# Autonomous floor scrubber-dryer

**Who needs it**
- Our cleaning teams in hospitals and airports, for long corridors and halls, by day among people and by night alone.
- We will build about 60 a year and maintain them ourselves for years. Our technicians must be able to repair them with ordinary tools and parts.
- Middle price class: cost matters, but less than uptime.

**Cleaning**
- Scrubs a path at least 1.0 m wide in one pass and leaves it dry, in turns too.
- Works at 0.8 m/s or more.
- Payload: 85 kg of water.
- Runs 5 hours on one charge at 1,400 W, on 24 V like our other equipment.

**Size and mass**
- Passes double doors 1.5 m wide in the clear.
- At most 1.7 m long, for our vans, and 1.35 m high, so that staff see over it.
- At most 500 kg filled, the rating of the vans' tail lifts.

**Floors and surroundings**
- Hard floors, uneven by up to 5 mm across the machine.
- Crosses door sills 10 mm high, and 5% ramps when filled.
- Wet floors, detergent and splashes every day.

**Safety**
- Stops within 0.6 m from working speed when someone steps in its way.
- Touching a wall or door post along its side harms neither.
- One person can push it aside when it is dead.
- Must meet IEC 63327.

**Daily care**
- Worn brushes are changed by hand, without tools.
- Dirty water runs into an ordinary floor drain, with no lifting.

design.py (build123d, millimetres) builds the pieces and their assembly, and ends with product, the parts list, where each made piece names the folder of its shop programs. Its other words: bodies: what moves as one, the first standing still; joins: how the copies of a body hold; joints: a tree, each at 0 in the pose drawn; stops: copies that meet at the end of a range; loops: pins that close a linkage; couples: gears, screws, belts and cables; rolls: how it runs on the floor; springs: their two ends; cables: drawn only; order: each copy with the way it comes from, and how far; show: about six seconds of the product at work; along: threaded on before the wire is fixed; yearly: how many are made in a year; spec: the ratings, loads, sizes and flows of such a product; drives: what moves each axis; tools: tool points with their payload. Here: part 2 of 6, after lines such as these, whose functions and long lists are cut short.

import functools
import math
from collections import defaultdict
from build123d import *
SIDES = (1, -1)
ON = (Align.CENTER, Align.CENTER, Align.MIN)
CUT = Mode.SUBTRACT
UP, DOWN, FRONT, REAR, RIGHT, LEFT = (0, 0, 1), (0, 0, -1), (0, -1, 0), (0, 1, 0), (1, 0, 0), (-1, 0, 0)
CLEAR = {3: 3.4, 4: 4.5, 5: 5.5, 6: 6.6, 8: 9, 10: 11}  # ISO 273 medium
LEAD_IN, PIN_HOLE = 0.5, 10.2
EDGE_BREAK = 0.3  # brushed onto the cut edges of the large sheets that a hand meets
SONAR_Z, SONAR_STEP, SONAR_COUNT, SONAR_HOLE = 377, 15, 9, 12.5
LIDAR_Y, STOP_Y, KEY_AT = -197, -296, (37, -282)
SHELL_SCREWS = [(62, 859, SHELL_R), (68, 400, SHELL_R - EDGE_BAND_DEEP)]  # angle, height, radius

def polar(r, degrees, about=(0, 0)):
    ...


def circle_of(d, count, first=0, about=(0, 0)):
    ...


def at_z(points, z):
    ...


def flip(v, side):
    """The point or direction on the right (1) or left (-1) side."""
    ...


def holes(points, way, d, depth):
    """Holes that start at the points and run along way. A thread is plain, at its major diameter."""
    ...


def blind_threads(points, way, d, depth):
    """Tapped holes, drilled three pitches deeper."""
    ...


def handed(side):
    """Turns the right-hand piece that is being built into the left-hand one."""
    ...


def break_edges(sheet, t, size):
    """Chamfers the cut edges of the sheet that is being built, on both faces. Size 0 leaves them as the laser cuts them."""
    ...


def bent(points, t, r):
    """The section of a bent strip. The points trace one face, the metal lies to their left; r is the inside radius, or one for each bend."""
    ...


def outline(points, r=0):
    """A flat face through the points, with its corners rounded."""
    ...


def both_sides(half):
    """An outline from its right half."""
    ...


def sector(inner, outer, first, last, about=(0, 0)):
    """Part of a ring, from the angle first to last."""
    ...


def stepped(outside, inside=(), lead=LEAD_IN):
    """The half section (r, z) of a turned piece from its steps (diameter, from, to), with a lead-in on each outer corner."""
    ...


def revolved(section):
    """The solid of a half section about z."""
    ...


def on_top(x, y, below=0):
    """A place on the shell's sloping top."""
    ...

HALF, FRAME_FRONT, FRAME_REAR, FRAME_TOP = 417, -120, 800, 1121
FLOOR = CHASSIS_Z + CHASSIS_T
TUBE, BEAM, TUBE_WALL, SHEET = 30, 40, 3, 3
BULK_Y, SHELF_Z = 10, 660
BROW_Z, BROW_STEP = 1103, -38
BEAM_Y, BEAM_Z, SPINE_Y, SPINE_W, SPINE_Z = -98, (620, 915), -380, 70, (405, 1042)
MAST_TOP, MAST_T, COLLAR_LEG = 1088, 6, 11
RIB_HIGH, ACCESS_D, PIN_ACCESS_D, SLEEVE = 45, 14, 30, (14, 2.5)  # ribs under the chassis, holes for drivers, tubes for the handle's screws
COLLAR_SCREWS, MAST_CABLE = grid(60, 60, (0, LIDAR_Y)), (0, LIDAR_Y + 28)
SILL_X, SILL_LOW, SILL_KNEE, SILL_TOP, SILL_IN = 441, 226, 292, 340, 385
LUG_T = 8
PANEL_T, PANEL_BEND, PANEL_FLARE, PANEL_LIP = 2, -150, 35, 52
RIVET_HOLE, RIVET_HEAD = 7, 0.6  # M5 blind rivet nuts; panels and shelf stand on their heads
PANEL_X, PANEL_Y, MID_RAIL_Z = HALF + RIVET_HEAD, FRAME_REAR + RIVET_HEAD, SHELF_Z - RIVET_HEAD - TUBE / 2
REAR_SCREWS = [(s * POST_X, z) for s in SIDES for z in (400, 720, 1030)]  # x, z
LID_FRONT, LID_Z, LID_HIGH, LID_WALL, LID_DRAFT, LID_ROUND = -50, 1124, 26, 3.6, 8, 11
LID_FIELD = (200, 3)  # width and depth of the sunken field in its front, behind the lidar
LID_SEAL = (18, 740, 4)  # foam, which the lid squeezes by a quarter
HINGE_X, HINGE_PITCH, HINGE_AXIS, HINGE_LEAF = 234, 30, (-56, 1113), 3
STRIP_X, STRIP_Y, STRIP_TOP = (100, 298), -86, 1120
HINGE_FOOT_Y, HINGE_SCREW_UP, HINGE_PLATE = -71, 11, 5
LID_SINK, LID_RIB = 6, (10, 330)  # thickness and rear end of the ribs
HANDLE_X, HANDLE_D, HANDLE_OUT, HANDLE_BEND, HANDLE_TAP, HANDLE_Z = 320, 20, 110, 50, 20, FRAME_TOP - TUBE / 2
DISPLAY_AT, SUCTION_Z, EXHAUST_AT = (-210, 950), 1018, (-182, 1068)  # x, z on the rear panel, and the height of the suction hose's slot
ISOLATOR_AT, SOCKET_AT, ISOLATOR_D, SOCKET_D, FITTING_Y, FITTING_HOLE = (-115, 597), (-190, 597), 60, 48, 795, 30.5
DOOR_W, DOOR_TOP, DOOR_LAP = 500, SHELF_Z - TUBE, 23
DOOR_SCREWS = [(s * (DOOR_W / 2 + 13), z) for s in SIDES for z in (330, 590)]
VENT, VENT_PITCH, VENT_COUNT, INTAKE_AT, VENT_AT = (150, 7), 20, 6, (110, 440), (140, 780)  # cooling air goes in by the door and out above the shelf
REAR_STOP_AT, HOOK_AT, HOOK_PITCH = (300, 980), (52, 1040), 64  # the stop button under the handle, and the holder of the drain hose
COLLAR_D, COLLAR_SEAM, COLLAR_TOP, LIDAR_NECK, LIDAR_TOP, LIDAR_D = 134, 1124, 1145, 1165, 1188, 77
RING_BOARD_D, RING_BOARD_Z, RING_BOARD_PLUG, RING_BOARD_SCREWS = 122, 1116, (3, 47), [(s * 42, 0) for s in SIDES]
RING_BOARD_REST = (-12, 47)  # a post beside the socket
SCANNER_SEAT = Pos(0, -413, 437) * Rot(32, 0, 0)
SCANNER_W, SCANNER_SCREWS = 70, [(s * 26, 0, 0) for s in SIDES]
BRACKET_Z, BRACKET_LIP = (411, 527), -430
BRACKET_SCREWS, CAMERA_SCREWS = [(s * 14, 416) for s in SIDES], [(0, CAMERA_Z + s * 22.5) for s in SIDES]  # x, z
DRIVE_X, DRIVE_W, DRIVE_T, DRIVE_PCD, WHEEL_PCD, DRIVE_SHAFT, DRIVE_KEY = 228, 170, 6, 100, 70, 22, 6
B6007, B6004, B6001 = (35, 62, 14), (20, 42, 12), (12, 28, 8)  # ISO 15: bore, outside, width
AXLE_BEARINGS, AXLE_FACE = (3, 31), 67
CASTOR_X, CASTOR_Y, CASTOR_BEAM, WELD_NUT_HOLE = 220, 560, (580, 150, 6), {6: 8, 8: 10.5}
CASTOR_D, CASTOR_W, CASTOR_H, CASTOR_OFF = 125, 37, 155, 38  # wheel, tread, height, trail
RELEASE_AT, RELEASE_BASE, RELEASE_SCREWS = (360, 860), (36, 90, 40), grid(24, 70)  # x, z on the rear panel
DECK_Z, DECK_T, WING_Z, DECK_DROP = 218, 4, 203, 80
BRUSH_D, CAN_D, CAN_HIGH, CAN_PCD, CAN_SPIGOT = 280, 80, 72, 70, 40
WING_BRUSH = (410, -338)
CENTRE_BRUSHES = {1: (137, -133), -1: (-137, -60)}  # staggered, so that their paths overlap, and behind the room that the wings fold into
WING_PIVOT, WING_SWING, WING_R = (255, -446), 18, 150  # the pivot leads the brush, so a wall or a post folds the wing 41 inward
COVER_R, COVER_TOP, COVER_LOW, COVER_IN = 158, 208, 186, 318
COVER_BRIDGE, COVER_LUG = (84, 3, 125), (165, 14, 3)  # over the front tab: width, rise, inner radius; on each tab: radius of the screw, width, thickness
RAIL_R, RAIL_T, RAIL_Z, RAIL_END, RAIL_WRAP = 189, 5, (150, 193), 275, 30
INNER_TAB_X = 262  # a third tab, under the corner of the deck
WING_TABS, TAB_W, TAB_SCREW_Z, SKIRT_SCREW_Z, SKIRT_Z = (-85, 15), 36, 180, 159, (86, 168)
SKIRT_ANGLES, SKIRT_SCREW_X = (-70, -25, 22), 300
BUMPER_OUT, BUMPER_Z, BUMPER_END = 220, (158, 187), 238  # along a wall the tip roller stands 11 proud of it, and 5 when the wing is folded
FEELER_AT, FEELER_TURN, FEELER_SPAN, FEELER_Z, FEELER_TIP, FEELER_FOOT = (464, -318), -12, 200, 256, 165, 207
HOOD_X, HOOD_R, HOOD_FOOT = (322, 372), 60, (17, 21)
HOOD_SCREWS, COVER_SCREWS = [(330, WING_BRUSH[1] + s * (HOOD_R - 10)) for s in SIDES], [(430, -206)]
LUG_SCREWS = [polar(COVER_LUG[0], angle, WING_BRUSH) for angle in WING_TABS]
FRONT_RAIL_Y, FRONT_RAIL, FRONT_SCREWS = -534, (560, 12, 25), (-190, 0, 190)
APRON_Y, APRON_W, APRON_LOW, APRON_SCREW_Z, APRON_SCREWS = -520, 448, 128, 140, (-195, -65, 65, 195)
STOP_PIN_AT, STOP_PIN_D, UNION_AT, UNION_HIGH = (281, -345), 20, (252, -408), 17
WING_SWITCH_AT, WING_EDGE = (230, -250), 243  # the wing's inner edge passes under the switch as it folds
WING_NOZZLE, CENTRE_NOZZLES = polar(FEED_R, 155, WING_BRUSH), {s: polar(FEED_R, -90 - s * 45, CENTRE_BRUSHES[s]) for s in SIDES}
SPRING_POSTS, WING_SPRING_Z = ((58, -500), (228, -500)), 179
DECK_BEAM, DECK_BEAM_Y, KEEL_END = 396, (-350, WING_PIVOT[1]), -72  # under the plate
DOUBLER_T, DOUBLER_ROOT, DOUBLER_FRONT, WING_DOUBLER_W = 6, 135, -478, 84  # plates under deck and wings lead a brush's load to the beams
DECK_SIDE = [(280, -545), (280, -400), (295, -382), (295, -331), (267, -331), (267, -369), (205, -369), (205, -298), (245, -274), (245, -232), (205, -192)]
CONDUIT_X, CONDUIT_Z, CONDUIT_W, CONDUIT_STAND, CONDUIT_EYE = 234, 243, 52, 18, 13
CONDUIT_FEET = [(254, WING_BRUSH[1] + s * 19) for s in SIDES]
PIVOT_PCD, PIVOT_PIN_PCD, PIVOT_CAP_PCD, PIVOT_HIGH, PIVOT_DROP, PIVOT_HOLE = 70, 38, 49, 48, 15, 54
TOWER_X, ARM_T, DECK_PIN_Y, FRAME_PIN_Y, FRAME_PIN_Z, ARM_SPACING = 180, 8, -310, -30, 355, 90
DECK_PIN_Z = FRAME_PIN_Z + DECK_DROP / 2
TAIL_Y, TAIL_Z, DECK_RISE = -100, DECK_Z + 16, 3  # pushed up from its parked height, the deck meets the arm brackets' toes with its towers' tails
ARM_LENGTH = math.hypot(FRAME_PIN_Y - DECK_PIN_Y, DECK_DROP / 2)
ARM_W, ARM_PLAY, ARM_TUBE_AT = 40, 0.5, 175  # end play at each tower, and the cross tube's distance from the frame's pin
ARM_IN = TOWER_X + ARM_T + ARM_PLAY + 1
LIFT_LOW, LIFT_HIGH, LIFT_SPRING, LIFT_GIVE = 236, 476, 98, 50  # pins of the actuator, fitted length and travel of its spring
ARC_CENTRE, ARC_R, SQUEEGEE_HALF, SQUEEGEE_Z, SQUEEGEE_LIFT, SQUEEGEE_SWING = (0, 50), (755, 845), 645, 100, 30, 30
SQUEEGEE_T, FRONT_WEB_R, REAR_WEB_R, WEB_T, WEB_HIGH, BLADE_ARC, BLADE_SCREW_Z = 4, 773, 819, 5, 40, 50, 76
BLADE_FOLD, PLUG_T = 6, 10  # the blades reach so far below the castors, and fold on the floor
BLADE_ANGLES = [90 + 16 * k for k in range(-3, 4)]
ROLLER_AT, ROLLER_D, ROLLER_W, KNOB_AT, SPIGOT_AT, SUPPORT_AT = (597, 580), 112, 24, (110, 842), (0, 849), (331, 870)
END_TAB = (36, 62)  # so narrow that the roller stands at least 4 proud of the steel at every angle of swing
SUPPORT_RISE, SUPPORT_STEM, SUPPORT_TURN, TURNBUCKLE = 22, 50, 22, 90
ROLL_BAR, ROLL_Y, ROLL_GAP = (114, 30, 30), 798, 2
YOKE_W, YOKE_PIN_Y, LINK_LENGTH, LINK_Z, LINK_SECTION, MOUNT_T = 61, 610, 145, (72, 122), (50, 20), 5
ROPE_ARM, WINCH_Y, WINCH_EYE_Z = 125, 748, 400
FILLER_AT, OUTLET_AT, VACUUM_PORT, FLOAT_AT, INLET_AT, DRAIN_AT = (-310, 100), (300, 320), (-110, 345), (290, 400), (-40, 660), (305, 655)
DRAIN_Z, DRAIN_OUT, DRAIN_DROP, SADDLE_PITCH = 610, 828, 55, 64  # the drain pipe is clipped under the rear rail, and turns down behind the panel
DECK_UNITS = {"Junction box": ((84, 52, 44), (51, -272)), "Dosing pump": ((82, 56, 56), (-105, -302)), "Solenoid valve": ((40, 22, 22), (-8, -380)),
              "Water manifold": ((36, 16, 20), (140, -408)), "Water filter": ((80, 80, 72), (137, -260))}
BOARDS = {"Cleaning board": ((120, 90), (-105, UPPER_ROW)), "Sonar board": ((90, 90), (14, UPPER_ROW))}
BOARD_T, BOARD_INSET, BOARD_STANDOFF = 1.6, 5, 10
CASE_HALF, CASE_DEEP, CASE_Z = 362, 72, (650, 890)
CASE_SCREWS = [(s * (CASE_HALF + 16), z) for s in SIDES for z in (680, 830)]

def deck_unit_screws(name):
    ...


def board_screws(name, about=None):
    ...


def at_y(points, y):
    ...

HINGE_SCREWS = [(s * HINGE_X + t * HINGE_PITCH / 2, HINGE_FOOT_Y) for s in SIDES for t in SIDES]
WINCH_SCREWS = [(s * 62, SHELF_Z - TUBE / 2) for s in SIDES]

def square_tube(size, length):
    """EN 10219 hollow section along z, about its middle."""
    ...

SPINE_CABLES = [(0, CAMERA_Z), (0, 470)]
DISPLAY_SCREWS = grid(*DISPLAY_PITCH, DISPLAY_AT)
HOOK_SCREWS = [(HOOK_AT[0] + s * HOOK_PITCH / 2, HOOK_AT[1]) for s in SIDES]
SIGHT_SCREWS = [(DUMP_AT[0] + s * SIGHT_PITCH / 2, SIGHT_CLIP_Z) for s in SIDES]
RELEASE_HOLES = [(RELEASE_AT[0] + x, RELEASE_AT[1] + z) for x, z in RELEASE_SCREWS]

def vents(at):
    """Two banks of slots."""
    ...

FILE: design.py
def make_rear_panel(broken=EDGE_BREAK):
    low, high = SILL_TOP + 2, FRAME_TOP
    with BuildPart() as panel:
        with BuildSketch(Plane.XZ.offset(-PANEL_Y)):
            with Locations((0, (low + high) / 2)):
                RectangleRounded(2 * HALF, high - low, 4)
            with Locations((0, (FLOOR + low + 10) / 2)):
                RectangleRounded(2 * SILL_IN - 4, low + 10 - FLOOR, 4)
            with Locations((INLET_AT[0], SUCTION_Z), (DRAIN_AT[0], DRAIN_Z - 25)):
                SlotOverall(116, 60, rotation=90, mode=CUT)
            with Locations((0, DOOR_TOP / 2)):  # the batteries slide out here
                RectangleRounded(DOOR_W, DOOR_TOP, 6, mode=CUT)
            add(vents(VENT_AT), mode=CUT)
        extrude(amount=-PANEL_T)
        break_edges(panel, PANEL_T, broken)
        for points, d in ((REAR_SCREWS, CLEAR[5]), (DISPLAY_SCREWS + HOOK_SCREWS + SIGHT_SCREWS + RELEASE_HOLES, CLEAR[4]), ([(s * HANDLE_X, HANDLE_Z) for s in SIDES], CLEAR[8]),
                          ([DISPLAY_AT], 30), (DOOR_SCREWS, RIVET_HOLE), ([RELEASE_AT], 12), ([EXHAUST_AT], 44), ([REAR_STOP_AT], 22.5)):
            holes(at_y(points, PANEL_Y), REAR, d, PANEL_T)
        holes(at_y(WINCH_SCREWS, PANEL_Y), REAR, ACCESS_D, PANEL_T)  # the squeegee's actuator is unscrewed through these, to let the batteries out
    return panel.part


DOOR_Y = PANEL_Y + PANEL_T + RIVET_HEAD


def make_battery_door(broken=EDGE_BREAK):
    low, high = FLOOR, SHELF_Z  # it covers the holes for the actuator's screws too
    with BuildPart() as door:
        with BuildSketch(Plane.XZ.offset(-DOOR_Y)):
            with Locations((0, (low + high) / 2)):
                RectangleRounded(DOOR_W + 2 * DOOR_LAP, high - low, 6)
            add(vents(INTAKE_AT), mode=CUT)
        extrude(amount=-PANEL_T)
        for point, d in ((ISOLATOR_AT, ISOLATOR_D), (SOCKET_AT, SOCKET_D)):
            holes(at_y([point], DOOR_Y), REAR, d + 4, PANEL_T)
        break_edges(door, PANEL_T, broken)
        holes(at_y(DOOR_SCREWS, DOOR_Y), REAR, CLEAR[5], PANEL_T)
    return door.part


def make_handle():
    with BuildPart() as handle:
        with BuildLine() as path:
            FilletPolyline(*both_sides([(HANDLE_X, 0), (HANDLE_X, HANDLE_OUT)]), radius=HANDLE_BEND)
        with BuildSketch(Plane((HANDLE_X, 0, 0), z_dir=REAR)):
            Circle(HANDLE_D / 2)
        sweep(path=path.line)
        blind_threads([(s * HANDLE_X, 0, 0) for s in SIDES], REAR, 8, HANDLE_TAP)
    return handle.part


LID_LEAN = math.radians(LID_DRAFT)
LID_FACE = Pos(0, LID_FRONT, LID_Z) * Rot(90 - LID_DRAFT, 0, 0)  # on the lid's front wall: y up it, z out of it
LID_SCREWS = [LID_FACE * Pos(x, HINGE_SCREW_UP, 0) for x, _ in HINGE_SCREWS]
# The lid opens until its front wall lies on the teal strips, just past the upright.
STRIP_EDGE = Vector(STRIP_Y + PANEL_T - HINGE_AXIS[0], STRIP_TOP - HINGE_AXIS[1])
LID_OFFSET = (LID_FRONT - HINGE_AXIS[0]) * math.cos(LID_LEAN) - (LID_Z - HINGE_AXIS[1]) * math.sin(LID_LEAN)
LID_OPEN = round(math.degrees(math.atan2(STRIP_EDGE.Y, STRIP_EDGE.X) - math.acos(LID_OFFSET / STRIP_EDGE.length)) + LID_DRAFT, 1)


def lid_body(wall):
    """The solid under the lid's outer or inner face."""
    length, inset = FRAME_REAR - LID_FRONT, wall / math.cos(LID_LEAN)
    with BuildPart() as lid:
        for z in (-10, LID_HIGH - wall):
            with BuildSketch(Plane.XY.offset(LID_Z + z)):
                lean = inset + z * math.tan(LID_LEAN)
                with Locations((0, LID_FRONT + length / 2)):
                    RectangleRounded(2 * (HALF - lean), length - 2 * lean, 24 - lean)
        loft(ruled=True)
        fillet(lid.edges().group_by(Axis.Z)[-1], LID_ROUND - wall)
        wide, deep = LID_FIELD
        for z in (-11, LID_HIGH + 1):
            with BuildSketch(Plane.XY.offset(LID_Z + z)):
                half, floor = (wide + inset) / 2 + z * math.tan(LID_LEAN), LID_FRONT + deep + inset + z * math.tan(LID_LEAN)
                add(outline(both_sides([(half + 2 * deep, floor - 2 * deep), (half, floor)])))
        loft(ruled=True, mode=CUT)
        for z, out in ((-LID_SINK, 0), (1, 28)):  # two sunken panels stiffen the top
            with BuildSketch(Plane.XY.offset(LID_Z + LID_HIGH - wall + z)):
                with Locations((-185, LID_FRONT + length / 2)):
                    RectangleRounded(260 + 2 * out + wall / 4, 640 + 2 * out + wall / 4, 30 + out)
        panel = loft(ruled=True, mode=CUT)
        add(panel.mirror(Plane.YZ), mode=CUT)
    return lid.part


def make_top_cover():
    with BuildPart() as cover:
        add(lid_body(0))
        split(bisect_by=Plane.XY.offset(LID_Z), keep=Keep.TOP)
        add(lid_body(LID_WALL), mode=CUT)
        add([p * Solid.make_cylinder(CLEAR[5] / 2, 10, Plane.XY.offset(-8)) for p in LID_SCREWS], mode=CUT)
    return cover.part


def make_lid_rib():
    """Takes one hinge screw, and leads the hinge's moment into the lid's top, to which it is bonded."""
    low, high = LID_Z + 2, LID_Z + LID_HIGH - LID_WALL - LID_SINK
    nose = lambda z: (LID_FRONT + (LID_WALL + HINGE_PLATE) / math.cos(LID_LEAN) + (z - LID_Z) * math.tan(LID_LEAN), z)
    with BuildPart() as rib:
        with BuildSketch(Plane.YZ):
            add(outline([nose(low), (LID_RIB[1] / 2, low), (LID_RIB[1], high - 6), (LID_RIB[1], high), nose(high)]))
        extrude(amount=LID_RIB[0] / 2, both=True)
        blind_threads([(LID_FACE * Pos(0, HINGE_SCREW_UP, -LID_WALL - HINGE_PLATE)).position], -Plane(LID_FACE).z_dir, 5, 13)
    return rib.part


def make_top_strip(side):
    """Carries a hinge, and stops the lid when it is open."""
    with BuildPart() as strip:
        with BuildSketch(Plane.YZ.offset(STRIP_X[0])):
            add(bent([(STRIP_Y, STRIP_TOP), (STRIP_Y, BROW_Z), (HINGE_AXIS[0] + 4, BROW_Z)], PANEL_T, 2))
        extrude(amount=STRIP_X[1] - STRIP_X[0])
        holes(at_z([p for p in HINGE_SCREWS if p[0] > 0], BROW_Z), UP, CLEAR[5], PANEL_T)
        handed(side)
    return strip.part


def make_lid_seal():
    with BuildPart() as seal:
        Box(*LID_SEAL, align=ON)
    return seal.part


def make_electronics_cover():
    with BuildPart() as cover:
        with BuildSketch(Plane.XY.offset(CASE_Z[0])):
            add(bent(both_sides([(CASE_HALF + 28, BULK_Y), (CASE_HALF, BULK_Y), (CASE_HALF, BULK_Y - CASE_DEEP)]), PANEL_T, 2))
        extrude(amount=CASE_Z[1] - CASE_Z[0])
        with BuildSketch(Plane.XZ.offset(CASE_DEEP - BULK_Y)):
            with Locations((0, sum(CASE_Z) / 2)):
                with GridLocations(40, 100, 15, 2):
                    SlotOverall(70, 7, rotation=90)
        extrude(amount=PANEL_T, mode=CUT)
        with Locations(*[(s * (CASE_HALF + 12), BULK_Y - CASE_DEEP / 2, SHELL_SCREWS[0][1] - LUG_T) for s in SIDES]):  # it passes under the shell's lugs
            Box(60, 2 * CASE_DEEP, 60, align=ON, mode=CUT)
        holes(at_y(CASE_SCREWS, BULK_Y), FRONT, CLEAR[4], PANEL_T)
    return cover.part


# ---------------------------------------------------------------- sensor fittings and boards
SENSOR_RING = [(SONAR_HOLE / 2, 0), (15.5, 0), (15.5, 3), (13.5, 5), (8.5, 5), (7.7, 4.2), (7.7, 2), (SONAR_HOLE / 2, 2)]


def make_sensor_ring():
    return revolved(SENSOR_RING)


def make_scanner_bracket():
    low, high = BRACKET_Z
    with BuildPart() as bracket:
        with BuildSketch(Plane.YZ):
            add(outline([(SPINE_Y, low), (SPINE_Y, high), (-414, high), (-438, high - 38), (BRACKET_LIP, low + 14), (BRACKET_LIP, low)], 2))
        extrude(amount=SCANNER_W / 2, both=True)
        with Locations(SCANNER_SEAT * Pos(0, -21, 0)):
            Box(SCANNER_W, 100, 54, align=ON, mode=CUT)
        seats, way = [(SCANNER_SEAT * Pos(*p)).position for p in SCANNER_SCREWS], Plane(SCANNER_SEAT).z_dir
        holes(seats, -way, CLEAR[3], 8)
        holes([p - way * 8 for p in seats], -way, 7, 40)
        holes(at_y(BRACKET_SCREWS, SPINE_Y), FRONT, CLEAR[4], SPINE_Y - BRACKET_LIP)
        holes([(0, SPINE_Y, high - 12)], FRONT, 3.3, 16)
        holes(at_y(SPINE_CABLES[1:], SPINE_Y), FRONT, 16, 28)
    return bracket.part


def make_collar_base():
    """Stands on the mast by four legs, which pass the shell with play. About the lidar's axis."""
    legs = [(x, y - LIDAR_Y) for x, y in COLLAR_SCREWS]
    with BuildPart() as base:
        with Locations((0, 0, MAST_TOP)):
            Cylinder(COLLAR_D / 2, COLLAR_SEAM - MAST_TOP, align=ON)
        split(bisect_by=Plane(Pos(0, -LIDAR_Y) * on_top(0, LIDAR_Y, -0.6)), keep=Keep.TOP)
        with Locations((0, 0, RING_BOARD_Z - 8)):
            Cylinder(COLLAR_D / 2 - 3, COLLAR_SEAM, align=ON, mode=CUT)
        with Locations(*at_z(legs, MAST_TOP)):
            Cylinder(COLLAR_LEG / 2, COLLAR_TOP - 2.5 - MAST_TOP, align=ON)
        with Locations(*at_z(RING_BOARD_SCREWS + [RING_BOARD_REST], RING_BOARD_Z - 8)):
            Cylinder(4, 8, align=ON)
        holes(at_z(legs, MAST_TOP), UP, CLEAR[4], COLLAR_TOP)
        holes(at_z(RING_BOARD_SCREWS, RING_BOARD_Z), DOWN, 2.3, 9)
        holes([(0, MAST_CABLE[1] - LIDAR_Y, MAST_TOP)], UP, 16, COLLAR_TOP)
    return base.part


def make_light_collar():
    with BuildPart() as collar:
        for wall, mode in ((0, Mode.ADD), (2.5, CUT)):
            with BuildPart(mode=mode) as skin:
                with Locations((0, 0, COLLAR_SEAM)):
                    Cylinder(COLLAR_D / 2 - wall, COLLAR_TOP - COLLAR_SEAM - wall, align=ON)
                fillet(skin.edges().sort_by(Axis.Z)[-1], 9 - wall)
        holes([(x, y - LIDAR_Y, COLLAR_TOP) for x, y in COLLAR_SCREWS], DOWN, CLEAR[4], 3)
        holes([(0, MAST_CABLE[1] - LIDAR_Y - 4, COLLAR_TOP)], DOWN, 16, 3)
    return collar.part


RING_BOARD_HOLES = [((x, y - LIDAR_Y), COLLAR_LEG + 2) for x, y in COLLAR_SCREWS] + [(p, 3.2) for p in RING_BOARD_SCREWS] + [((0, MAST_CABLE[1] - LIDAR_Y), 18)]


def make_light_board():
    with BuildPart() as board:
        Cylinder(RING_BOARD_D / 2, BOARD_T, align=ON)
        for spot, d in RING_BOARD_HOLES:
            holes([spot], UP, d, BOARD_T)
    return board.part


def make_board(name):
    with BuildPart() as board:
        Box(*BOARDS[name][0], BOARD_T, align=ON)
        holes(board_screws(name, (0, 0)), UP, 3.2, BOARD_T)
    return board.part


# ---------------------------------------------------------------- wheel unit: z runs outward from the bracket's outer face
AXLE_SHOULDER = AXLE_BEARINGS[1] + B6007[2]
SEAL = (42, 55, 7)  # DIN 3760
AXLE_HOUSING = stepped([(120, 0, 12), (76, 12, AXLE_SHOULDER + 9)],
                       [(B6007[1], 0, AXLE_SHOULDER), (SEAL[1], AXLE_SHOULDER, AXLE_SHOULDER + SEAL[2]), (46, AXLE_SHOULDER + SEAL[2], AXLE_SHOULDER + 9)])
AXLE = stepped([(B6007[0] + 0.01, -2, AXLE_SHOULDER), (SEAL[0], AXLE_SHOULDER, AXLE_FACE - 10), (90, AXLE_FACE - 10, AXLE_FACE), (50, AXLE_FACE, AXLE_FACE + 6)],
               [(DRIVE_SHAFT, -2, AXLE_FACE + 6)])
AXLE_GROOVE = (33, AXLE_BEARINGS[0] - 1.6, AXLE_BEARINGS[0])  # DIN 471, 35
AXLE_KEYWAY = (DRIVE_KEY, DRIVE_SHAFT / 2 + 2.8)  # DIN 6885: width, and depth from the axis


def keyway(width, reach):
    add(Solid.make_box(reach, width, 400, Plane((0, -width / 2, -200))), mode=CUT)


def make_axle_housing():
    with BuildPart() as housing:
        add(revolved(AXLE_HOUSING))
        holes(circle_of(DRIVE_PCD, 4, 45), UP, 8, 12)
    return housing.part


def make_axle():
    with BuildPart() as axle:
        add(revolved(AXLE))
        add(revolved(stepped([(40, *AXLE_GROOVE[1:])], [AXLE_GROOVE], 0)), mode=CUT)
        keyway(*AXLE_KEYWAY)
        holes(at_z(circle_of(WHEEL_PCD, 4, 45), AXLE_FACE), DOWN, 8, 10)
    return axle.part


def spacer_section(bearing, length):
    return stepped([(bearing[1] - 0.1, 0, length)], [(bearing[1] - 7, 0, length)], 0.3)


AXLE_SPACER = spacer_section(B6007, AXLE_BEARINGS[1] - AXLE_BEARINGS[0] - B6007[2])


def make_axle_spacer():
    return revolved(AXLE_SPACER)


# ---------------------------------------------------------------- pivot, for both wings and the squeegee: z = 0 on the plate that carries it
PIVOT_BEARINGS = (4, PIVOT_HIGH - B6004[2])
PIVOT_END = PIVOT_HIGH + 0.1  # the washer seats on the pin, so that its screw does not load the balls
PIVOT_HOUSING = stepped([(84, 0, 8), (56, 8, PIVOT_HIGH)], [(36, 0, PIVOT_BEARINGS[0]), (B6004[1], PIVOT_BEARINGS[0], PIVOT_HIGH)])
PIVOT_PIN = stepped([(50, -PIVOT_DROP, -6), (26, -6, PIVOT_BEARINGS[0]), (B6004[0] + 0.01, PIVOT_BEARINGS[0], PIVOT_END)])
PIVOT_SPACER = spacer_section(B6004, PIVOT_BEARINGS[1] - PIVOT_BEARINGS[0] - B6004[2])


def make_pivot_housing():
    with BuildPart() as housing:
        add(revolved(PIVOT_HOUSING))
        holes(circle_of(PIVOT_PCD, 4, 45), UP, CLEAR[6], 8)
        blind_threads(at_z(circle_of(PIVOT_CAP_PCD, 3), PIVOT_HIGH), DOWN, 4, 9)
    return housing.part


def make_pivot_pin():
    with BuildPart() as pin:
        add(revolved(PIVOT_PIN))
        holes(at_z(circle_of(PIVOT_PIN_PCD, 4, 45), -PIVOT_DROP), UP, 6, PIVOT_DROP - 6)
        blind_threads([(0, 0, PIVOT_END)], DOWN, 8, 17)
    return pin.part


def make_pivot_spacer():
    return revolved(PIVOT_SPACER)


def make_pivot_cap():
    with BuildPart() as cap:
        with BuildSketch():
            Circle(30)
            Circle(18, mode=CUT)
        extrude(amount=SHEET)
        holes(circle_of(PIVOT_CAP_PCD, 3), UP, CLEAR[4], SHEET)
    return cap.part


# ---------------------------------------------------------------- brush drive: z = 0 on the plate that carries it
STATOR_D, STATOR_BORE, STATOR_Z, ROTOR_BORE, CAN_SEAM = 60, 43, (26, 44), 33, 62
ROTOR_BEARINGS, CAN_CABLE_Z, REDUCER_FOOT, BRUSH_SHAFT, BRUSH_KEY = (6, 56), 51, -56, 14, 5
BRUSH_TOP, BRUSH_BLOCK, LUG_PCD, LUG_HOLE = 115, 16, 80, 10.5
# Each brush sits on a gimbal, which hangs from its hub on three shoulder screws and is pressed down by a spring: 100 N hanging, 175 N at the end of its travel.
# At work it stands in mid-travel, where it tilts every way and follows the floor up and down
GIMBAL_D, GIMBAL_T, GIMBAL_CUP, GIMBAL_POCKET = 100, 12, (58, 17), (52, 26)  # the flange takes the whole thread of an ISO 7379 screw; cup and pocket: diameter, depth
GIMBAL_TRAVEL, GIMBAL_AT_WORK, GIMBAL_TILT, GIMBAL_SCREWS, GIMBAL_HOLE = 15, 8, 3, circle_of(LUG_PCD, 3, 30), 8.6
HUB_FLANGE_Z, HUB_FLANGE_T, HUB_END_Z = BRUSH_TOP + GIMBAL_T + GIMBAL_TRAVEL, 5, 121
GIMBAL = stepped([(GIMBAL_CUP[0], -GIMBAL_CUP[1], 0), (GIMBAL_D, 0, GIMBAL_T)], [(36, -GIMBAL_CUP[1], GIMBAL_T - GIMBAL_POCKET[1]), (GIMBAL_POCKET[0], GIMBAL_T - GIMBAL_POCKET[1], GIMBAL_T)])
BRUSH_COIL = {"wire": 3.5, "outer": 48, "active_coils": 3, "free_length": 61, "fitted_length": GIMBAL_POCKET[1] + GIMBAL_TRAVEL, "ends": "closed"}
MAGNET, MAGNET_HOLE, MAGNET_SPOTS = (12, 6), 12.1, circle_of(LUG_PCD, 3, 60)
CAN_GLAND, LID_COUNTERBORE, LID_POCKET, LID_POCKETS = 12, 6.5, (20, 4), circle_of(36, 4)
ROTOR_SEAT = B6001[1] - 0.01  # tolerance class M6, so that the aluminium keeps its grip when warm
PILOT_Z, CAN_GROOVE, BREATHER = -8, (CAN_D - 2, 9, 11), 5  # the can's spigot passes the plate with play, and centres the reducer in its 40 H7 recess
MOTOR_CAN = stepped([(CAN_SPIGOT - 0.02, PILOT_Z, 0), (CAN_D, 0, CAN_SEAM)],
                    [(22, PILOT_Z, ROTOR_BEARINGS[0]), (ROTOR_SEAT, ROTOR_BEARINGS[0], ROTOR_BEARINGS[0] + B6001[2]),
                     (STATOR_D - 3, ROTOR_BEARINGS[0] + B6001[2], STATOR_Z[0]), (STATOR_D + 0.05, STATOR_Z[0], CAN_SEAM)])
WAVE_ROOM = 1.5  # the upper bearing slides in the lid, and a wave washer preloads the pair
LID_SEAT = ROTOR_BEARINGS[1] + B6001[2] + WAVE_ROOM
CAN_LID = stepped([(STATOR_D, ROTOR_BEARINGS[1], CAN_SEAM), (CAN_D, CAN_SEAM, CAN_HIGH)], [(B6001[1] + 0.02, ROTOR_BEARINGS[1], LID_SEAT), (0, LID_SEAT, CAN_HIGH)])
ROTOR_SHAFT = stepped([(10, -16, 5), (B6001[0] + 0.01, 5, ROTOR_BEARINGS[0] + B6001[2]), (16, ROTOR_BEARINGS[0] + B6001[2], 21), (37, 21, STATOR_Z[0] - 2),
                       (ROTOR_BORE - 0.04, STATOR_Z[0] - 2, STATOR_Z[1] + 2), (16, STATOR_Z[1] + 2, ROTOR_BEARINGS[1]), (B6001[0] + 0.01, ROTOR_BEARINGS[1], ROTOR_BEARINGS[1] + B6001[2])], lead=0.4)
ROTOR_FLAT = (4, 13)  # from the axis, and its length
HUB_KEYWAY = (BRUSH_KEY, BRUSH_SHAFT / 2 + 2.3)  # DIN 6885


def make_motor_can():
    with BuildPart() as can:
        add(revolved(MOTOR_CAN))
        add(revolved(stepped([(CAN_D + 2, *CAN_GROOVE[1:])], [CAN_GROOVE], 0)), mode=CUT)
        blind_threads(circle_of(CAN_PCD, 4, 45), UP, 5, 12)
        blind_threads(at_z(circle_of(CAN_PCD, 4, 45), CAN_SEAM), DOWN, 3, 8)
        holes([(-CAN_D / 2, 0, CAN_CABLE_Z)], RIGHT, CAN_GLAND, 12)  # M12 x 1.5, for the cable gland
    return can.part


def make_can_lid():
    with BuildPart() as lid:
        add(revolved(CAN_LID))
        holes(at_z(circle_of(CAN_PCD, 4, 45), CAN_HIGH), DOWN, CLEAR[3], CAN_HIGH - CAN_SEAM)
        holes(at_z(circle_of(CAN_PCD, 4, 45), CAN_HIGH), DOWN, LID_COUNTERBORE, LID_POCKET[1])
        holes(at_z(LID_POCKETS, CAN_HIGH), DOWN, *LID_POCKET)  # finger pockets
        holes([(0, 0, CAN_HIGH)], DOWN, BREATHER, CAN_HIGH - LID_SEAT)
    return lid.part


def make_rotor_shaft():
    with BuildPart() as shaft:
        add(revolved(ROTOR_SHAFT))
        with Locations((ROTOR_FLAT[0] + 5, 0, ROTOR_SHAFT[0][1])):
            Box(10, 20, ROTOR_FLAT[1], align=ON, mode=CUT)
    return shaft.part


def hub_section(plate_z):
    end, flange = HUB_END_Z - plate_z, HUB_FLANGE_Z - plate_z
    steps = [(28, end, flange - 3), (40, flange - 3, flange), (GIMBAL_D, flange, flange + HUB_FLANGE_T), (32, flange + HUB_FLANGE_T, REDUCER_FOOT)]  # the second centres the spring
    return stepped([(d, low, high) for d, low, high in steps if high > low], [(BRUSH_SHAFT, end, REDUCER_FOOT)])


def make_brush_hub(plate_z):
    with BuildPart() as hub:
        add(revolved(hub_section(plate_z)))
        keyway(*HUB_KEYWAY)
        holes(at_z(GIMBAL_SCREWS, HUB_FLANGE_Z - plate_z), UP, GIMBAL_HOLE, HUB_FLANGE_T)
    return hub.part


def make_brush_gimbal():
    """z = 0 on the brush's back. Its cup centres the brush, and holds the spring."""
    with BuildPart() as gimbal:
        add(revolved(GIMBAL))
        for points, d in ((circle_of(LUG_PCD, 3), LUG_HOLE), (MAGNET_SPOTS, MAGNET_HOLE), (GIMBAL_SCREWS, 6)):
            holes(points, UP, d, GIMBAL_T)
    return gimbal.part


# ---------------------------------------------------------------- deck
def drive_holes(at, top):
    holes([(*at, top)], DOWN, CAN_SPIGOT + 1, DECK_T)
    holes(at_z(circle_of(CAN_PCD, 4, 45, at), top), DOWN, CLEAR[5], DECK_T)

def make_deck_plate(broken=EDGE_BREAK):
    rear = [(205, -110), (180, -84), (50, -84), (35, -66), (-70, -66), (-92, -12), (-176, -12), (-205, -40)]
    with BuildPart() as plate:
        with BuildSketch(Plane.XY.offset(DECK_Z)):
            add(outline(DECK_SIDE + rear + [flip(p, -1) for p in reversed(DECK_SIDE)], 8))
        extrude(amount=-DECK_T)
        break_edges(plate, DECK_T, broken)
        for s in SIDES:
            drive_holes(CENTRE_BRUSHES[s], DECK_Z)
            for points, d in ((circle_of(PIVOT_PIN_PCD, 4, 45, WING_PIVOT), CLEAR[6]), ([SPRING_POSTS[0]], 8), ([STOP_PIN_AT], CLEAR[8]), ([WING_SWITCH_AT], 12.5), ([UNION_AT], 6)):
                holes([flip(p, s) for p in at_z(points, DECK_Z)], DOWN, d, DECK_T)
        holes(at_z(CENTRE_NOZZLES.values(), DECK_Z), DOWN, CLEAR[10], DECK_T)
        holes([(x, FRONT_RAIL_Y, DECK_Z) for x in FRONT_SCREWS], DOWN, CLEAR[5], DECK_T)
        holes(at_z([p for name in DECK_UNITS for p in deck_unit_screws(name)], DECK_Z), DOWN, CLEAR[4], DECK_T)
    return plate.part


def make_deck_beam():
    """Under the plate: one joins the towers, the other the wings' pivots."""
    return square_tube(TUBE, DECK_BEAM)


def make_deck_doubler():
    """Under a corner of the deck, about its own middle plane. It carries a wing's pivot and stop pin; its fork is welded along both beams."""
    edge, end, rear = DECK_SIDE[0][0], DECK_BEAM / 2, DECK_BEAM_Y[0] - TUBE / 2
    with BuildPart() as doubler:
        with BuildSketch():
            add(outline([(DOUBLER_ROOT, DOUBLER_FRONT), (edge - 18, DOUBLER_FRONT), (edge, DOUBLER_FRONT + 18), *DECK_SIDE[1:7], (end, rear), (DOUBLER_ROOT, rear)], 8))
            with Locations((end, DECK_BEAM_Y[1])):
                Rectangle(end, TUBE, align=(Align.MAX, Align.CENTER), mode=CUT)
            with Locations(DECK_UNITS["Water manifold"][1]):  # room for its screws
                SlotOverall(44, 16, mode=CUT)
        extrude(amount=DOUBLER_T / 2, both=True)
        for points, d in ((circle_of(PIVOT_PIN_PCD, 4, 45, WING_PIVOT), CLEAR[6]), ([STOP_PIN_AT, UNION_AT], CLEAR[8])):
            holes(at_z(points, DOUBLER_T / 2), DOWN, d, DOUBLER_T)
    return doubler.part


def make_deck_keel():
    """Leads the actuator's force from the lug to the beam."""
    front, top = DECK_BEAM_Y[0] + TUBE / 2, DECK_Z - DECK_T
    with BuildPart() as keel:
        with BuildSketch(Plane.YZ):
            add(outline([(front, top), (front, top - TUBE), (-170, top - TUBE), (KEEL_END, top - 10), (KEEL_END, top)], 2))
        extrude(amount=ARM_T / 2, both=True)
    return keel.part


def make_deck_tower(broken=EDGE_BREAK):
    """Its toe reaches the front beam and holds the water hose; its tail stiffens the plate above a centre brush."""
    top, (front, rear), (toe, tail) = DECK_PIN_Z + ARM_SPACING + 20, (DECK_PIN_Y - 20, DECK_PIN_Y + 20), (UNION_AT[1] - 28, TAIL_Y)
    with BuildPart() as tower:
        with BuildSketch(Plane.YZ):
            add(outline([(toe, DECK_Z), (tail, DECK_Z), (tail, TAIL_Z), (tail - 40, TAIL_Z), (rear + 28, DECK_Z + 40), (rear, DECK_Z + 112), (rear, top), (front, top), (front, DECK_PIN_Z - 25),
                         (front + 12, DECK_Z + 70), (front + 12, DECK_Z + 14), (toe + 52, DECK_Z + 14), (toe + 42, DECK_Z + 34), (toe + 12, DECK_Z + 34), (toe, DECK_Z + 14)], 3))
            with Locations((UNION_AT[1], DECK_Z + UNION_HIGH - 2)):
                Circle(6, mode=CUT)
        extrude(amount=ARM_T)
        break_edges(tower, ARM_T, broken)
        holes([(0, DECK_PIN_Y, DECK_PIN_Z + k * ARM_SPACING) for k in (0, 1)], RIGHT, 10, ARM_T)
    return tower.part


def make_lift_lug():
    with BuildPart() as lug:
        with BuildSketch(Plane.YZ):
            add(outline([(-120, DECK_Z - LIFT_LOW), (22, DECK_Z - LIFT_LOW), (14, 14), (-14, 14), (-120, DECK_Z - LIFT_LOW + 10)], 3))
        extrude(amount=ARM_T / 2, both=True)
        holes([(-ARM_T / 2, 0, 0)], RIGHT, PIN_HOLE, ARM_T)
    return lug.part


def make_deck_arm():
    with BuildPart() as arm:
        with BuildSketch():
            SlotCenterToCenter(ARM_LENGTH, ARM_W)
            with GridLocations(ARM_LENGTH, 0, 2, 1):
                Circle(14 / 2, mode=CUT)  # H7, for the bushes
        extrude(amount=ARM_T / 2, both=True)
    return arm.part


def make_arm_tube():
    """Welds a left and a right arm into one frame, so that side loads and roll reach the bushes as forces, not as tilt."""
    return square_tube(TUBE, 2 * ARM_IN)


SPRING_SEAT = BEAM_Z[0] - BEAM / 2 - LIFT_SPRING - LIFT_HIGH
PLUNGER_TOP = BEAM_Z[0] + BEAM / 2 + 1 - LIFT_HIGH
PLUNGER = stepped([(26, -13, SPRING_SEAT - 6), (38, SPRING_SEAT - 6, SPRING_SEAT), (26, SPRING_SEAT, SPRING_SEAT + LIFT_SPRING - LIFT_GIVE - 1),
                   (11.95, SPRING_SEAT + LIFT_SPRING - LIFT_GIVE - 1, PLUNGER_TOP)])
PLUNGER_FLAT = (ARM_T / 2, 30)


def make_spring_plunger():
    """About the actuator's upper pin. It rises against the spring when the brushes press on the floor."""
    with BuildPart() as plunger:
        add(revolved(PLUNGER))
        with Locations(*[(s * (PLUNGER_FLAT[0] + 10), 0, PLUNGER[0][1]) for s in SIDES]):
            Box(20, 40, PLUNGER_FLAT[1], align=ON, mode=CUT)
        holes([(ARM_T / 2, 0, 0)], LEFT, PIN_HOLE, ARM_T)
        blind_threads([(0, 0, PLUNGER_TOP)], DOWN, 8, 17)
    return plunger.part


LIFT_COIL = {"wire": 3, "outer": 34, "active_coils": 8, "free_length": 113, "fitted_length": LIFT_SPRING, "ends": "closed"}
WING_COIL = {"wire": 2.5, "outer": 22, "active_coils": 28, "free_length": 110, "fitted_length": SPRING_POSTS[1][0] - SPRING_POSTS[0][0] - 8, "ends": "hooks"}


def make_spring(coil):
    with BuildPart() as spring:
        Cylinder(coil["outer"] / 2, coil["fitted_length"], align=ON)
        Cylinder(coil["outer"] / 2 - coil["wire"], coil["fitted_length"], align=ON, mode=CUT)
    return spring.part


def make_front_rail():
    with BuildPart() as rail:
        Box(*FRONT_RAIL, align=ON)
        blind_threads([(x, 0, 0) for x in FRONT_SCREWS], UP, 5, 13)
    return rail.part


def make_front_apron(broken=EDGE_BREAK):
    top = DECK_Z - DECK_T
    with BuildPart() as apron:
        with BuildSketch(Plane.YZ):
            add(bent([(APRON_Y + SHEET, APRON_LOW), (APRON_Y + SHEET, top), (FRONT_RAIL_Y - 8, top)], SHEET, SHEET))
        extrude(amount=APRON_W / 2, both=True)
        break_edges(apron, SHEET, broken)
        holes([(x, FRONT_RAIL_Y, top) for x in FRONT_SCREWS], DOWN, CLEAR[5], SHEET)
        holes([(x, APRON_Y, APRON_SCREW_Z) for x in APRON_SCREWS], REAR, 4, SHEET)
    return apron.part


RUBBER_T, BAND_T, BAND_W = 3, 1.5, 16


def flat_strip(low, high, t, broken=0):
    """Across the apron, about the line of its screws."""
    with BuildPart() as strip:
        with BuildSketch():
            with Locations((0, (low + high) / 2)):
                RectangleRounded(APRON_W, high - low, 2)
        extrude(amount=t)
        break_edges(strip, t, broken)
        holes([(x, 0, 0) for x in APRON_SCREWS], UP, CLEAR[4], t)
    return strip.part


def make_front_skirt():
    return flat_strip(SKIRT_Z[0] - APRON_SCREW_Z, 10, RUBBER_T)


def make_front_skirt_strip(broken=EDGE_BREAK):
    return flat_strip(-BAND_W / 2, BAND_W / 2, BAND_T, broken)


def make_conduit_bracket():
    """Rides on the wing, on two standoffs. About the middle between them."""
    wall, high = CONDUIT_X - CONDUIT_FEET[0][0], CONDUIT_Z - WING_Z - CONDUIT_STAND
    with BuildPart() as bracket:
        with BuildSketch(Plane.XZ):
            add(bent([(wall, high + CONDUIT_EYE + 1), (wall, 0), (9, 0)], SHEET, SHEET))
        extrude(amount=CONDUIT_W / 2, both=True)
        with BuildSketch(Plane.YZ):  # its wall tapers to a round eye
            corner = (CONDUIT_W / 2, high + CONDUIT_EYE * math.sqrt(2) - CONDUIT_W / 2)
            add(outline(both_sides([(CONDUIT_W / 2, 0), corner, polar(CONDUIT_EYE, 45, (0, high))])))
            with Locations((0, high)):
                Circle(CONDUIT_EYE)
        extrude(amount=CONDUIT_W, both=True, mode=Mode.INTERSECT)
        holes([(0, y - WING_BRUSH[1], 0) for _, y in CONDUIT_FEET], UP, CLEAR[5], SHEET)
        holes([(wall, 0, high)], RIGHT, 16.5, SHEET)
    return bracket.part


# ---------------------------------------------------------------- wings, drawn for the right side
FEELER = Pos(*FEELER_AT) * Rot(0, 0, FEELER_TURN)
FEELER_POSTS = [tuple((FEELER * Pos(0, s * FEELER_SPAN / 2)).position)[:2] for s in SIDES]
TAB_R = math.sqrt(RAIL_R ** 2 - (TAB_W / 2) ** 2)  # the rail lies on both edges of a tab
TABS = [((0, 0), angle, TAB_R) for angle in WING_TABS] + [((INNER_TAB_X - WING_BRUSH[0], 0), -90, RAIL_R)]  # from where, beside the brush's axis; which way; how far
FOLDED_STOP = Pos(*WING_PIVOT) * Rot(0, 0, -WING_SWING) * Pos(Vector(*STOP_PIN_AT) - Vector(*WING_PIVOT))  # the stop pin's place on the folded wing


def make_wing_plate(side, broken=EDGE_BREAK):
    (x, y), stop = WING_BRUSH, Vector(*STOP_PIN_AT) - Vector(*WING_PIVOT)
    stop_angle, play = math.degrees(math.atan2(stop.Y, stop.X)), math.degrees(0.3 / stop.length)
    ear, lobe = [v - 11 for v in SPRING_POSTS[1]], WING_PIVOT[0] - 46
    with BuildPart() as plate:
        with BuildSketch(Plane.XY.offset(WING_Z)):
            add(outline([(ear[0], ear[1]), (INNER_TAB_X, ear[1]), (INNER_TAB_X, y - WING_R), (x, y - WING_R), (x, y + WING_R), (WING_EDGE, y + WING_R),
                         (WING_EDGE, WING_PIVOT[1] + 61), (lobe, WING_PIVOT[1] + 21), (lobe, WING_PIVOT[1] - 34)]))
            with Locations(WING_BRUSH):
                Circle(WING_R)
            with Locations(WING_PIVOT):  # the stop pin runs in this slot, and stops the wing at both its ends
                SlotArc(Edge.make_three_point_arc(*(polar(stop.length, stop_angle - a) for a in (play, WING_SWING / 2, WING_SWING - play))), STOP_PIN_D + 0.6, mode=CUT)
        extrude(amount=-DECK_T)
        for start, angle, reach in TABS:  # tabs, bent down, carry the guard rail
            about = (x + start[0], y)
            with BuildSketch(Plane(Pos(*about) * Rot(0, 0, angle) * Rot(90, 0, 0))):
                add(bent([(reach, TAB_SCREW_Z - 9), (reach, WING_Z), (WING_R - 10, WING_Z)], DECK_T, DECK_T))
            extrude(amount=TAB_W / 2, both=True)
        break_edges(plate, DECK_T, broken)
        for start, angle, reach in TABS:
            holes([(*polar(reach, angle, (x + start[0], y)), TAB_SCREW_Z)], polar(-1, angle), CLEAR[5], DECK_T)
        drive_holes(WING_BRUSH, WING_Z)
        for points, d in (([WING_PIVOT], PIVOT_HOLE), (circle_of(PIVOT_PCD, 4, 45, WING_PIVOT), CLEAR[6]), (FEELER_POSTS, 6), ([SPRING_POSTS[1]], 8), (HOOD_SCREWS, 4),
                          (COVER_SCREWS + LUG_SCREWS + CONDUIT_FEET, 5), ([WING_NOZZLE], CLEAR[10])):
            holes(at_z(points, WING_Z), DOWN, d, DECK_T)
        handed(side)
    return plate.part


def make_wing_doubler():
    """Under the wing's plate from the pivot to the reducer, about its own middle plane. The pivot's housing is screwed to it."""
    with BuildPart() as doubler:
        with BuildSketch():
            SlotCenterPoint((Vector(*WING_PIVOT) + Vector(*WING_BRUSH)) / 2, WING_BRUSH, WING_DOUBLER_W)
            for spot, d in ((WING_BRUSH, CAN_D + 12), (WING_NOZZLE, 40), (FOLDED_STOP, STOP_PIN_D + 10), (WING_PIVOT, PIVOT_HOLE), (HOOD_SCREWS[1], 8)):
                with Locations(spot):
                    Circle(d / 2, mode=CUT)
        extrude(amount=DOUBLER_T / 2, both=True)
        holes(at_z(circle_of(PIVOT_PCD, 4, 45, WING_PIVOT), DOUBLER_T / 2), DOWN, 6, DOUBLER_T)
    return doubler.part


def make_wing_cover(side):
    x, y = WING_BRUSH
    with BuildPart() as cover:
        with BuildSketch(Plane.XY.offset(COVER_LOW)):
            with Locations(WING_BRUSH):
                Circle(COVER_R)
            add(outline([(BUMPER_END + 7, y - COVER_R), (x, y - COVER_R), (x, y), (BUMPER_END + 7, y)]))
        extrude(amount=COVER_TOP - COVER_LOW)
        chamfer(cover.edges().group_by(Axis.Z)[-1], 2.5)
        with BuildSketch(Plane.XY.offset(WING_Z)):  # a bridge over the front tab
            half = math.degrees(COVER_BRIDGE[0] / 2 / COVER_R)
            add(sector(COVER_BRIDGE[2], COVER_R - 0.5, WING_TABS[0] - half, WING_TABS[0] + half, WING_BRUSH))
        extrude(amount=COVER_TOP + COVER_BRIDGE[1] - WING_Z)
        chamfer(cover.edges().group_by(Axis.Z)[-1], 2)
        with BuildSketch(Plane.XY.offset(WING_Z)):  # a lug on each tab
            for angle, spot in zip(WING_TABS, LUG_SCREWS):
                with Locations(Pos(*spot) * Rot(0, 0, angle) * Pos(-COVER_LUG[1] / 2, 0)):
                    SlotCenterToCenter(COVER_LUG[1], COVER_LUG[1])
        extrude(amount=COVER_LUG[2])
        with BuildSketch(Plane.XY.offset(COVER_LOW)):  # it sits on the plate, and its rim hangs over the edge
            with Locations(WING_BRUSH):
                Circle(WING_R + 2)
            add(outline([(0, y - WING_R - 2), (x, y - WING_R - 2), (x, y + COVER_R), (0, y + COVER_R)]))
            for start, angle, _ in TABS:
                with Locations(Pos(*polar(COVER_R, angle, (x + start[0], y))) * Rot(0, 0, angle)):
                    Rectangle(30, TAB_W + 3)
        extrude(amount=WING_Z - COVER_LOW, mode=CUT)
        with BuildSketch(Plane.XY.offset(COVER_LOW)):
            add(outline([(0, y - WING_R + 4), (COVER_IN - 22, y - WING_R + 4), (COVER_IN - 22, -436), (COVER_IN, -414), (COVER_IN, 0), (0, 0)], 8))
            with Locations(WING_NOZZLE):
                Circle(13)
            with Locations(FOLDED_STOP * Pos(0, -22)):  # room for the stop pin's ear
                RectangleRounded(34, 78, 10)
            with Locations(WING_BRUSH):  # window round the motor can
                Circle(56)
            with Locations((x + 56, y)):
                Circle(42)
        extrude(amount=COVER_TOP - COVER_LOW, mode=CUT)
        for points, d in ((FEELER_POSTS, 13.5), (HOOD_SCREWS, CLEAR[4] + 0.3), (COVER_SCREWS + LUG_SCREWS, CLEAR[5] + 0.3)):
            holes(at_z(points, COVER_TOP), DOWN, d, COVER_TOP - WING_Z)
        handed(side)
    return cover.part


def make_cable_hood():
    """About the axis of the wing's brush, on the cover."""
    first, last = (x - WING_BRUSH[0] for x in HOOD_X)
    feet = [(x - WING_BRUSH[0], y - WING_BRUSH[1]) for x, y in HOOD_SCREWS]
    with BuildPart() as hood:
        with BuildSketch(Plane.YZ.offset(first)):
            add(sector(1, HOOD_R, 0, 180))
            with BuildSketch(mode=CUT):  # a thin arch on two solid feet
                Circle(HOOD_R - 3.6)
                Rectangle(2 * (HOOD_R - HOOD_FOOT[0]), 2 * HOOD_R, mode=Mode.INTERSECT)
        extrude(amount=last - first)
        Cylinder(56, 2 * HOOD_R, align=ON, mode=CUT)
        holes(at_z(feet, 0), UP, CLEAR[4] + 0.3, HOOD_FOOT[1])
        with BuildSketch(Plane.XY.offset(HOOD_FOOT[1])):  # seats for the screws' heads
            for x, y in feet:
                SlotCenterPoint((x, y + math.copysign(10, y)), (x, y), 9)
        extrude(amount=HOOD_R, mode=CUT)
    return hood.part


def wing_band(inner, t, low, high, end=RAIL_END):
    """A strip that runs straight along the front of the wing and on round its brush; about the brush's axis."""
    with BuildPart() as strip:
        with BuildSketch(Plane.XY.offset(low)):
            add(sector(inner, inner + t, -90, RAIL_WRAP))
            add(outline([(end - WING_BRUSH[0], -inner), (end - WING_BRUSH[0], -inner - t), (0, -inner - t), (0, -inner)]))
        extrude(amount=high - low)
    return strip.part


def skirt_screws(r, z):
    """Where each skirt screw passes the radius r, and its way outward."""
    return [((SKIRT_SCREW_X - WING_BRUSH[0], -r, z), FRONT)] + [((*polar(r, a), z), (*polar(1, a), 0)) for a in SKIRT_ANGLES]


def make_guard_rail(side, broken=EDGE_BREAK):
    with BuildPart() as rail:
        add(wing_band(RAIL_R, RAIL_T, *RAIL_Z, INNER_TAB_X - TAB_W / 2))
        break_edges(rail, RAIL_T, broken)
        for point, way in skirt_screws(RAIL_R - 1, SKIRT_SCREW_Z):
            holes([point], way, 4, RAIL_T + 2)
        for start, angle, _ in TABS:
            holes([(*polar(RAIL_R - 1, angle, start), TAB_SCREW_Z)], polar(1, angle), 5, RAIL_T + 2)
        handed(side)
    return rail.part


def make_wing_skirt(side):
    with BuildPart() as skirt:
        add(wing_band(RAIL_R - RUBBER_T, RUBBER_T, *SKIRT_Z))
        for point, way in skirt_screws(RAIL_R - RUBBER_T - 1, SKIRT_SCREW_Z):
            holes([point], way, CLEAR[4], RUBBER_T + 2)
        handed(side)
    return skirt.part


def make_wing_skirt_strip(broken=EDGE_BREAK):
    inner = RAIL_R - RUBBER_T - BAND_T
    with BuildPart() as strip:
        add(wing_band(inner, BAND_T, -BAND_W / 2, BAND_W / 2))
        break_edges(strip, BAND_T, broken)
        for point, way in skirt_screws(inner - 1, 0):
            holes([point], way, CLEAR[4], BAND_T + 2)
    return strip.part


def make_feeler_arm():
    """The teal crescent: x runs out along its neck, from the middle between its posts."""
    half, drop = FEELER_SPAN / 2, 115
    with BuildPart() as arm:
        with BuildSketch(Plane.XZ):
            add(bent([(FEELER_TIP + 12, FEELER_FOOT + SHEET), (drop, FEELER_FOOT + SHEET), (drop, FEELER_Z), (-20, FEELER_Z)], SHEET, (SHEET, 30)))
        extrude(amount=half + 20, both=True)
        with BuildSketch(Plane.XY.offset(FEELER_FOOT)):
            with BuildLine():
                ThreePointArc((3, half + 10.5), (70, 0), (3, -half - 10.5))
                Line((3, -half - 10.5), (-9, -half + 6))
                ThreePointArc((-9, -half + 6), (26, 0), (-9, half - 6))
                Line((-9, half - 6), (3, half + 10.5))
            make_face()
            with Locations(*[(0, s * half) for s in SIDES]):
                Circle(12)
            add(outline([(50, -16), (drop + 10, -16), (drop + 16, -34), (FEELER_TIP + 10, -10), (FEELER_TIP + 10, 10), (drop + 16, 34), (drop + 10, 16), (50, 16)]))
        extrude(amount=FEELER_Z - FEELER_FOOT, mode=Mode.INTERSECT)
        holes([(0, s * half, FEELER_Z) for s in SIDES], DOWN, CLEAR[6], SHEET)
        holes([(FEELER_TIP, 0, FEELER_FOOT)], UP, CLEAR[5], SHEET)
    return arm.part


TIP_ROLLER = [(3.05, 0), (14.5, 0), (16, 1.5), (16, 8.1), (14.5, 9.6), (3.05, 9.6)]


def make_tip_roller():
    return revolved(TIP_ROLLER)


# ---------------------------------------------------------------- squeegee
SQUEEGEE_UNDER, BLADE_EDGE = SQUEEGEE_Z - SQUEEGEE_T, SQUEEGEE_LIFT - BLADE_FOLD
BLADE_T = {"front": 3, "rear": 4}
BLADE_R = {"front": FRONT_WEB_R - BLADE_T["front"], "rear": REAR_WEB_R + WEB_T}
BAND_R = {"front": BLADE_R["front"] - BAND_T, "rear": BLADE_R["rear"] + BLADE_T["rear"]}
WEB_R = {"front": FRONT_WEB_R, "rear": REAR_WEB_R}
YOKE_TOP = CASTOR_H + CASTOR_BEAM[2] - PIVOT_DROP
CARRIER_PIN_Y, ROPE_EYE = YOKE_PIN_Y + LINK_LENGTH, (0, YOKE_PIN_Y + ROPE_ARM, LINK_Z[1] + LINK_SECTION[1] / 2)
LINK_TILT = round(math.degrees(math.asin(SQUEEGEE_LIFT / LINK_LENGTH)), 1)
ROLL_Z, ROLL_SPAN = SQUEEGEE_Z + MOUNT_T + ROLL_GAP + ROLL_BAR[2] / 2, ROLL_BAR[1] + 2.5 + 2 * SQUEEGEE_T  # the pin's height, and its grip over both lugs
SQUEEGEE_ROLL = round(math.degrees(math.asin(2 * ROLL_GAP / ROLL_BAR[0])), 1)
# From the parked height the tool lands after 27 mm of rope running straight, and after 48 at full swing. At work the rod pays out 75.
ROPE_RAISE, ROPE_LAND, ROPE_PAY = 25, 27, 75
LINK_DROOP = round(math.degrees(ROPE_PAY / ROPE_ARM), 1)  # how far the rope lets the links hang over a dip


def make_squeegee_plate(broken=EDGE_BREAK):
    (wide, tab), root = END_TAB, SQUEEGEE_HALF - 15
    front = ROLLER_AT[1] - wide / 2
    with BuildPart() as plate:
        with BuildSketch(Plane.XY.offset(SQUEEGEE_UNDER)):
            add(sector(*ARC_R, 30, 150, ARC_CENTRE))
            add(outline(both_sides([(ROLLER_AT[0] + 8, front - 42), (root, front - 8), (root, 2 * front)])), mode=Mode.INTERSECT)
        extrude(amount=SQUEEGEE_T)
        for s in SIDES:  # the ends are bent down, and guard the blades
            with BuildSketch(Plane.XZ.offset(-front)):
                end = [(SQUEEGEE_HALF, SQUEEGEE_Z - tab), (SQUEEGEE_HALF, SQUEEGEE_Z), (root, SQUEEGEE_Z)]
                add(bent([flip(p, s) for p in end][::s], SQUEEGEE_T, SQUEEGEE_T))
            extrude(amount=-wide)
        break_edges(plate, SQUEEGEE_T, broken)
        for point, d in ((ROLLER_AT, 8), (KNOB_AT, WELD_NUT_HOLE[8])):
            holes([(*flip(point, s), SQUEEGEE_Z) for s in SIDES], DOWN, d, SQUEEGEE_T)
        holes([(*SPIGOT_AT, SQUEEGEE_Z)], DOWN, SPIGOT[0] + 0.2, SQUEEGEE_T)
    return plate.part


def make_support_bracket():
    """Stands on the squeegee's plate, and holds a castor's stem between two nuts. x runs out from the centre of the arc, from the stem."""
    with BuildPart() as bracket:
        with BuildSketch(Plane.XZ):
            add(bent([(-72, 0), (-34, 0), (-34, SUPPORT_RISE), (16, SUPPORT_RISE)], SQUEEGEE_T, SQUEEGEE_T))
        extrude(amount=20, both=True)
        holes([(0, 0, SUPPORT_RISE)], UP, CLEAR[8], SQUEEGEE_T)
    return bracket.part


def blade_strip(inner, t, low, high, hole, broken=0):
    """A rolled strip about the centre of the squeegee's arc."""
    with BuildPart() as strip:
        with BuildSketch(Plane.XY.offset(low)):
            add(sector(inner, inner + t, 90 - BLADE_ARC, 90 + BLADE_ARC))
        extrude(amount=high - low)
        break_edges(strip, t, broken)
        for angle in BLADE_ANGLES:
            holes([(*polar(inner - 1, angle), BLADE_SCREW_Z)], polar(1, angle), hole, t + 2)
    return strip.part


def make_blade_web(which, broken=EDGE_BREAK):
    return blade_strip(WEB_R[which], WEB_T, SQUEEGEE_UNDER - WEB_HIGH, SQUEEGEE_UNDER, 5, broken)


def make_blade(which):
    with BuildPart() as blade:
        add(blade_strip(BLADE_R[which], BLADE_T[which], BLADE_EDGE, SQUEEGEE_UNDER - 5, CLEAR[5]))
        if which == "front":  # notches let the water in, with 30 L/s of air at 25 m/s
            with BuildSketch(Plane.XY.offset(BLADE_EDGE)):
                for angle in range(46, 140, 8):
                    add(sector(BLADE_R[which] - 1, WEB_R[which] + 1, angle - 0.3, angle + 0.3))
            extrude(amount=12 + BLADE_FOLD, mode=CUT)
    return blade.part


def make_blade_band(which, broken=EDGE_BREAK):
    return blade_strip(BAND_R[which], BAND_T, BLADE_SCREW_Z - 14, BLADE_SCREW_Z + 14, CLEAR[5], broken)


def make_channel_plug():
    """Shuts one end of the suction channel, between webs and blades. x runs out from the centre of their arc."""
    step = SQUEEGEE_UNDER - WEB_HIGH
    front = [(FRONT_WEB_R + WEB_T, SQUEEGEE_UNDER), (FRONT_WEB_R + WEB_T, step), (FRONT_WEB_R, step), (FRONT_WEB_R, BLADE_EDGE)]
    rear = [(REAR_WEB_R + WEB_T, BLADE_EDGE), (REAR_WEB_R + WEB_T, step), (REAR_WEB_R, step), (REAR_WEB_R, SQUEEGEE_UNDER)]
    with BuildPart() as plug:
        with BuildSketch(Plane.XZ):
            add(outline(front + rear))
        extrude(amount=PLUG_T / 2, both=True)
    return plug.part


SPIGOT, SPIGOT_MOUTH = (38, 1.5, 115), SQUEEGEE_LIFT + 15  # takes the 38 mm suction hose, and reaches down to the water


def make_hose_spigot():
    with BuildPart() as spigot:
        Cylinder(SPIGOT[0] / 2, SPIGOT[2], align=ON)
        Cylinder(SPIGOT[0] / 2 - SPIGOT[1], SPIGOT[2], align=ON, mode=CUT)
    return spigot.part


YOKE_ENDS = (-30, YOKE_PIN_Y - CASTOR_Y + 16)  # from the swing axis


def make_yoke_plate():
    with BuildPart() as plate:
        with BuildSketch(Plane.XY.offset(YOKE_TOP)):
            with Locations((0, sum(YOKE_ENDS) / 2)):
                RectangleRounded(YOKE_W, YOKE_ENDS[1] - YOKE_ENDS[0], 2)
        extrude(amount=-SQUEEGEE_T)
        holes(at_z(circle_of(PIVOT_PIN_PCD, 4, 45), YOKE_TOP), DOWN, CLEAR[6], SQUEEGEE_T)
    return plate.part
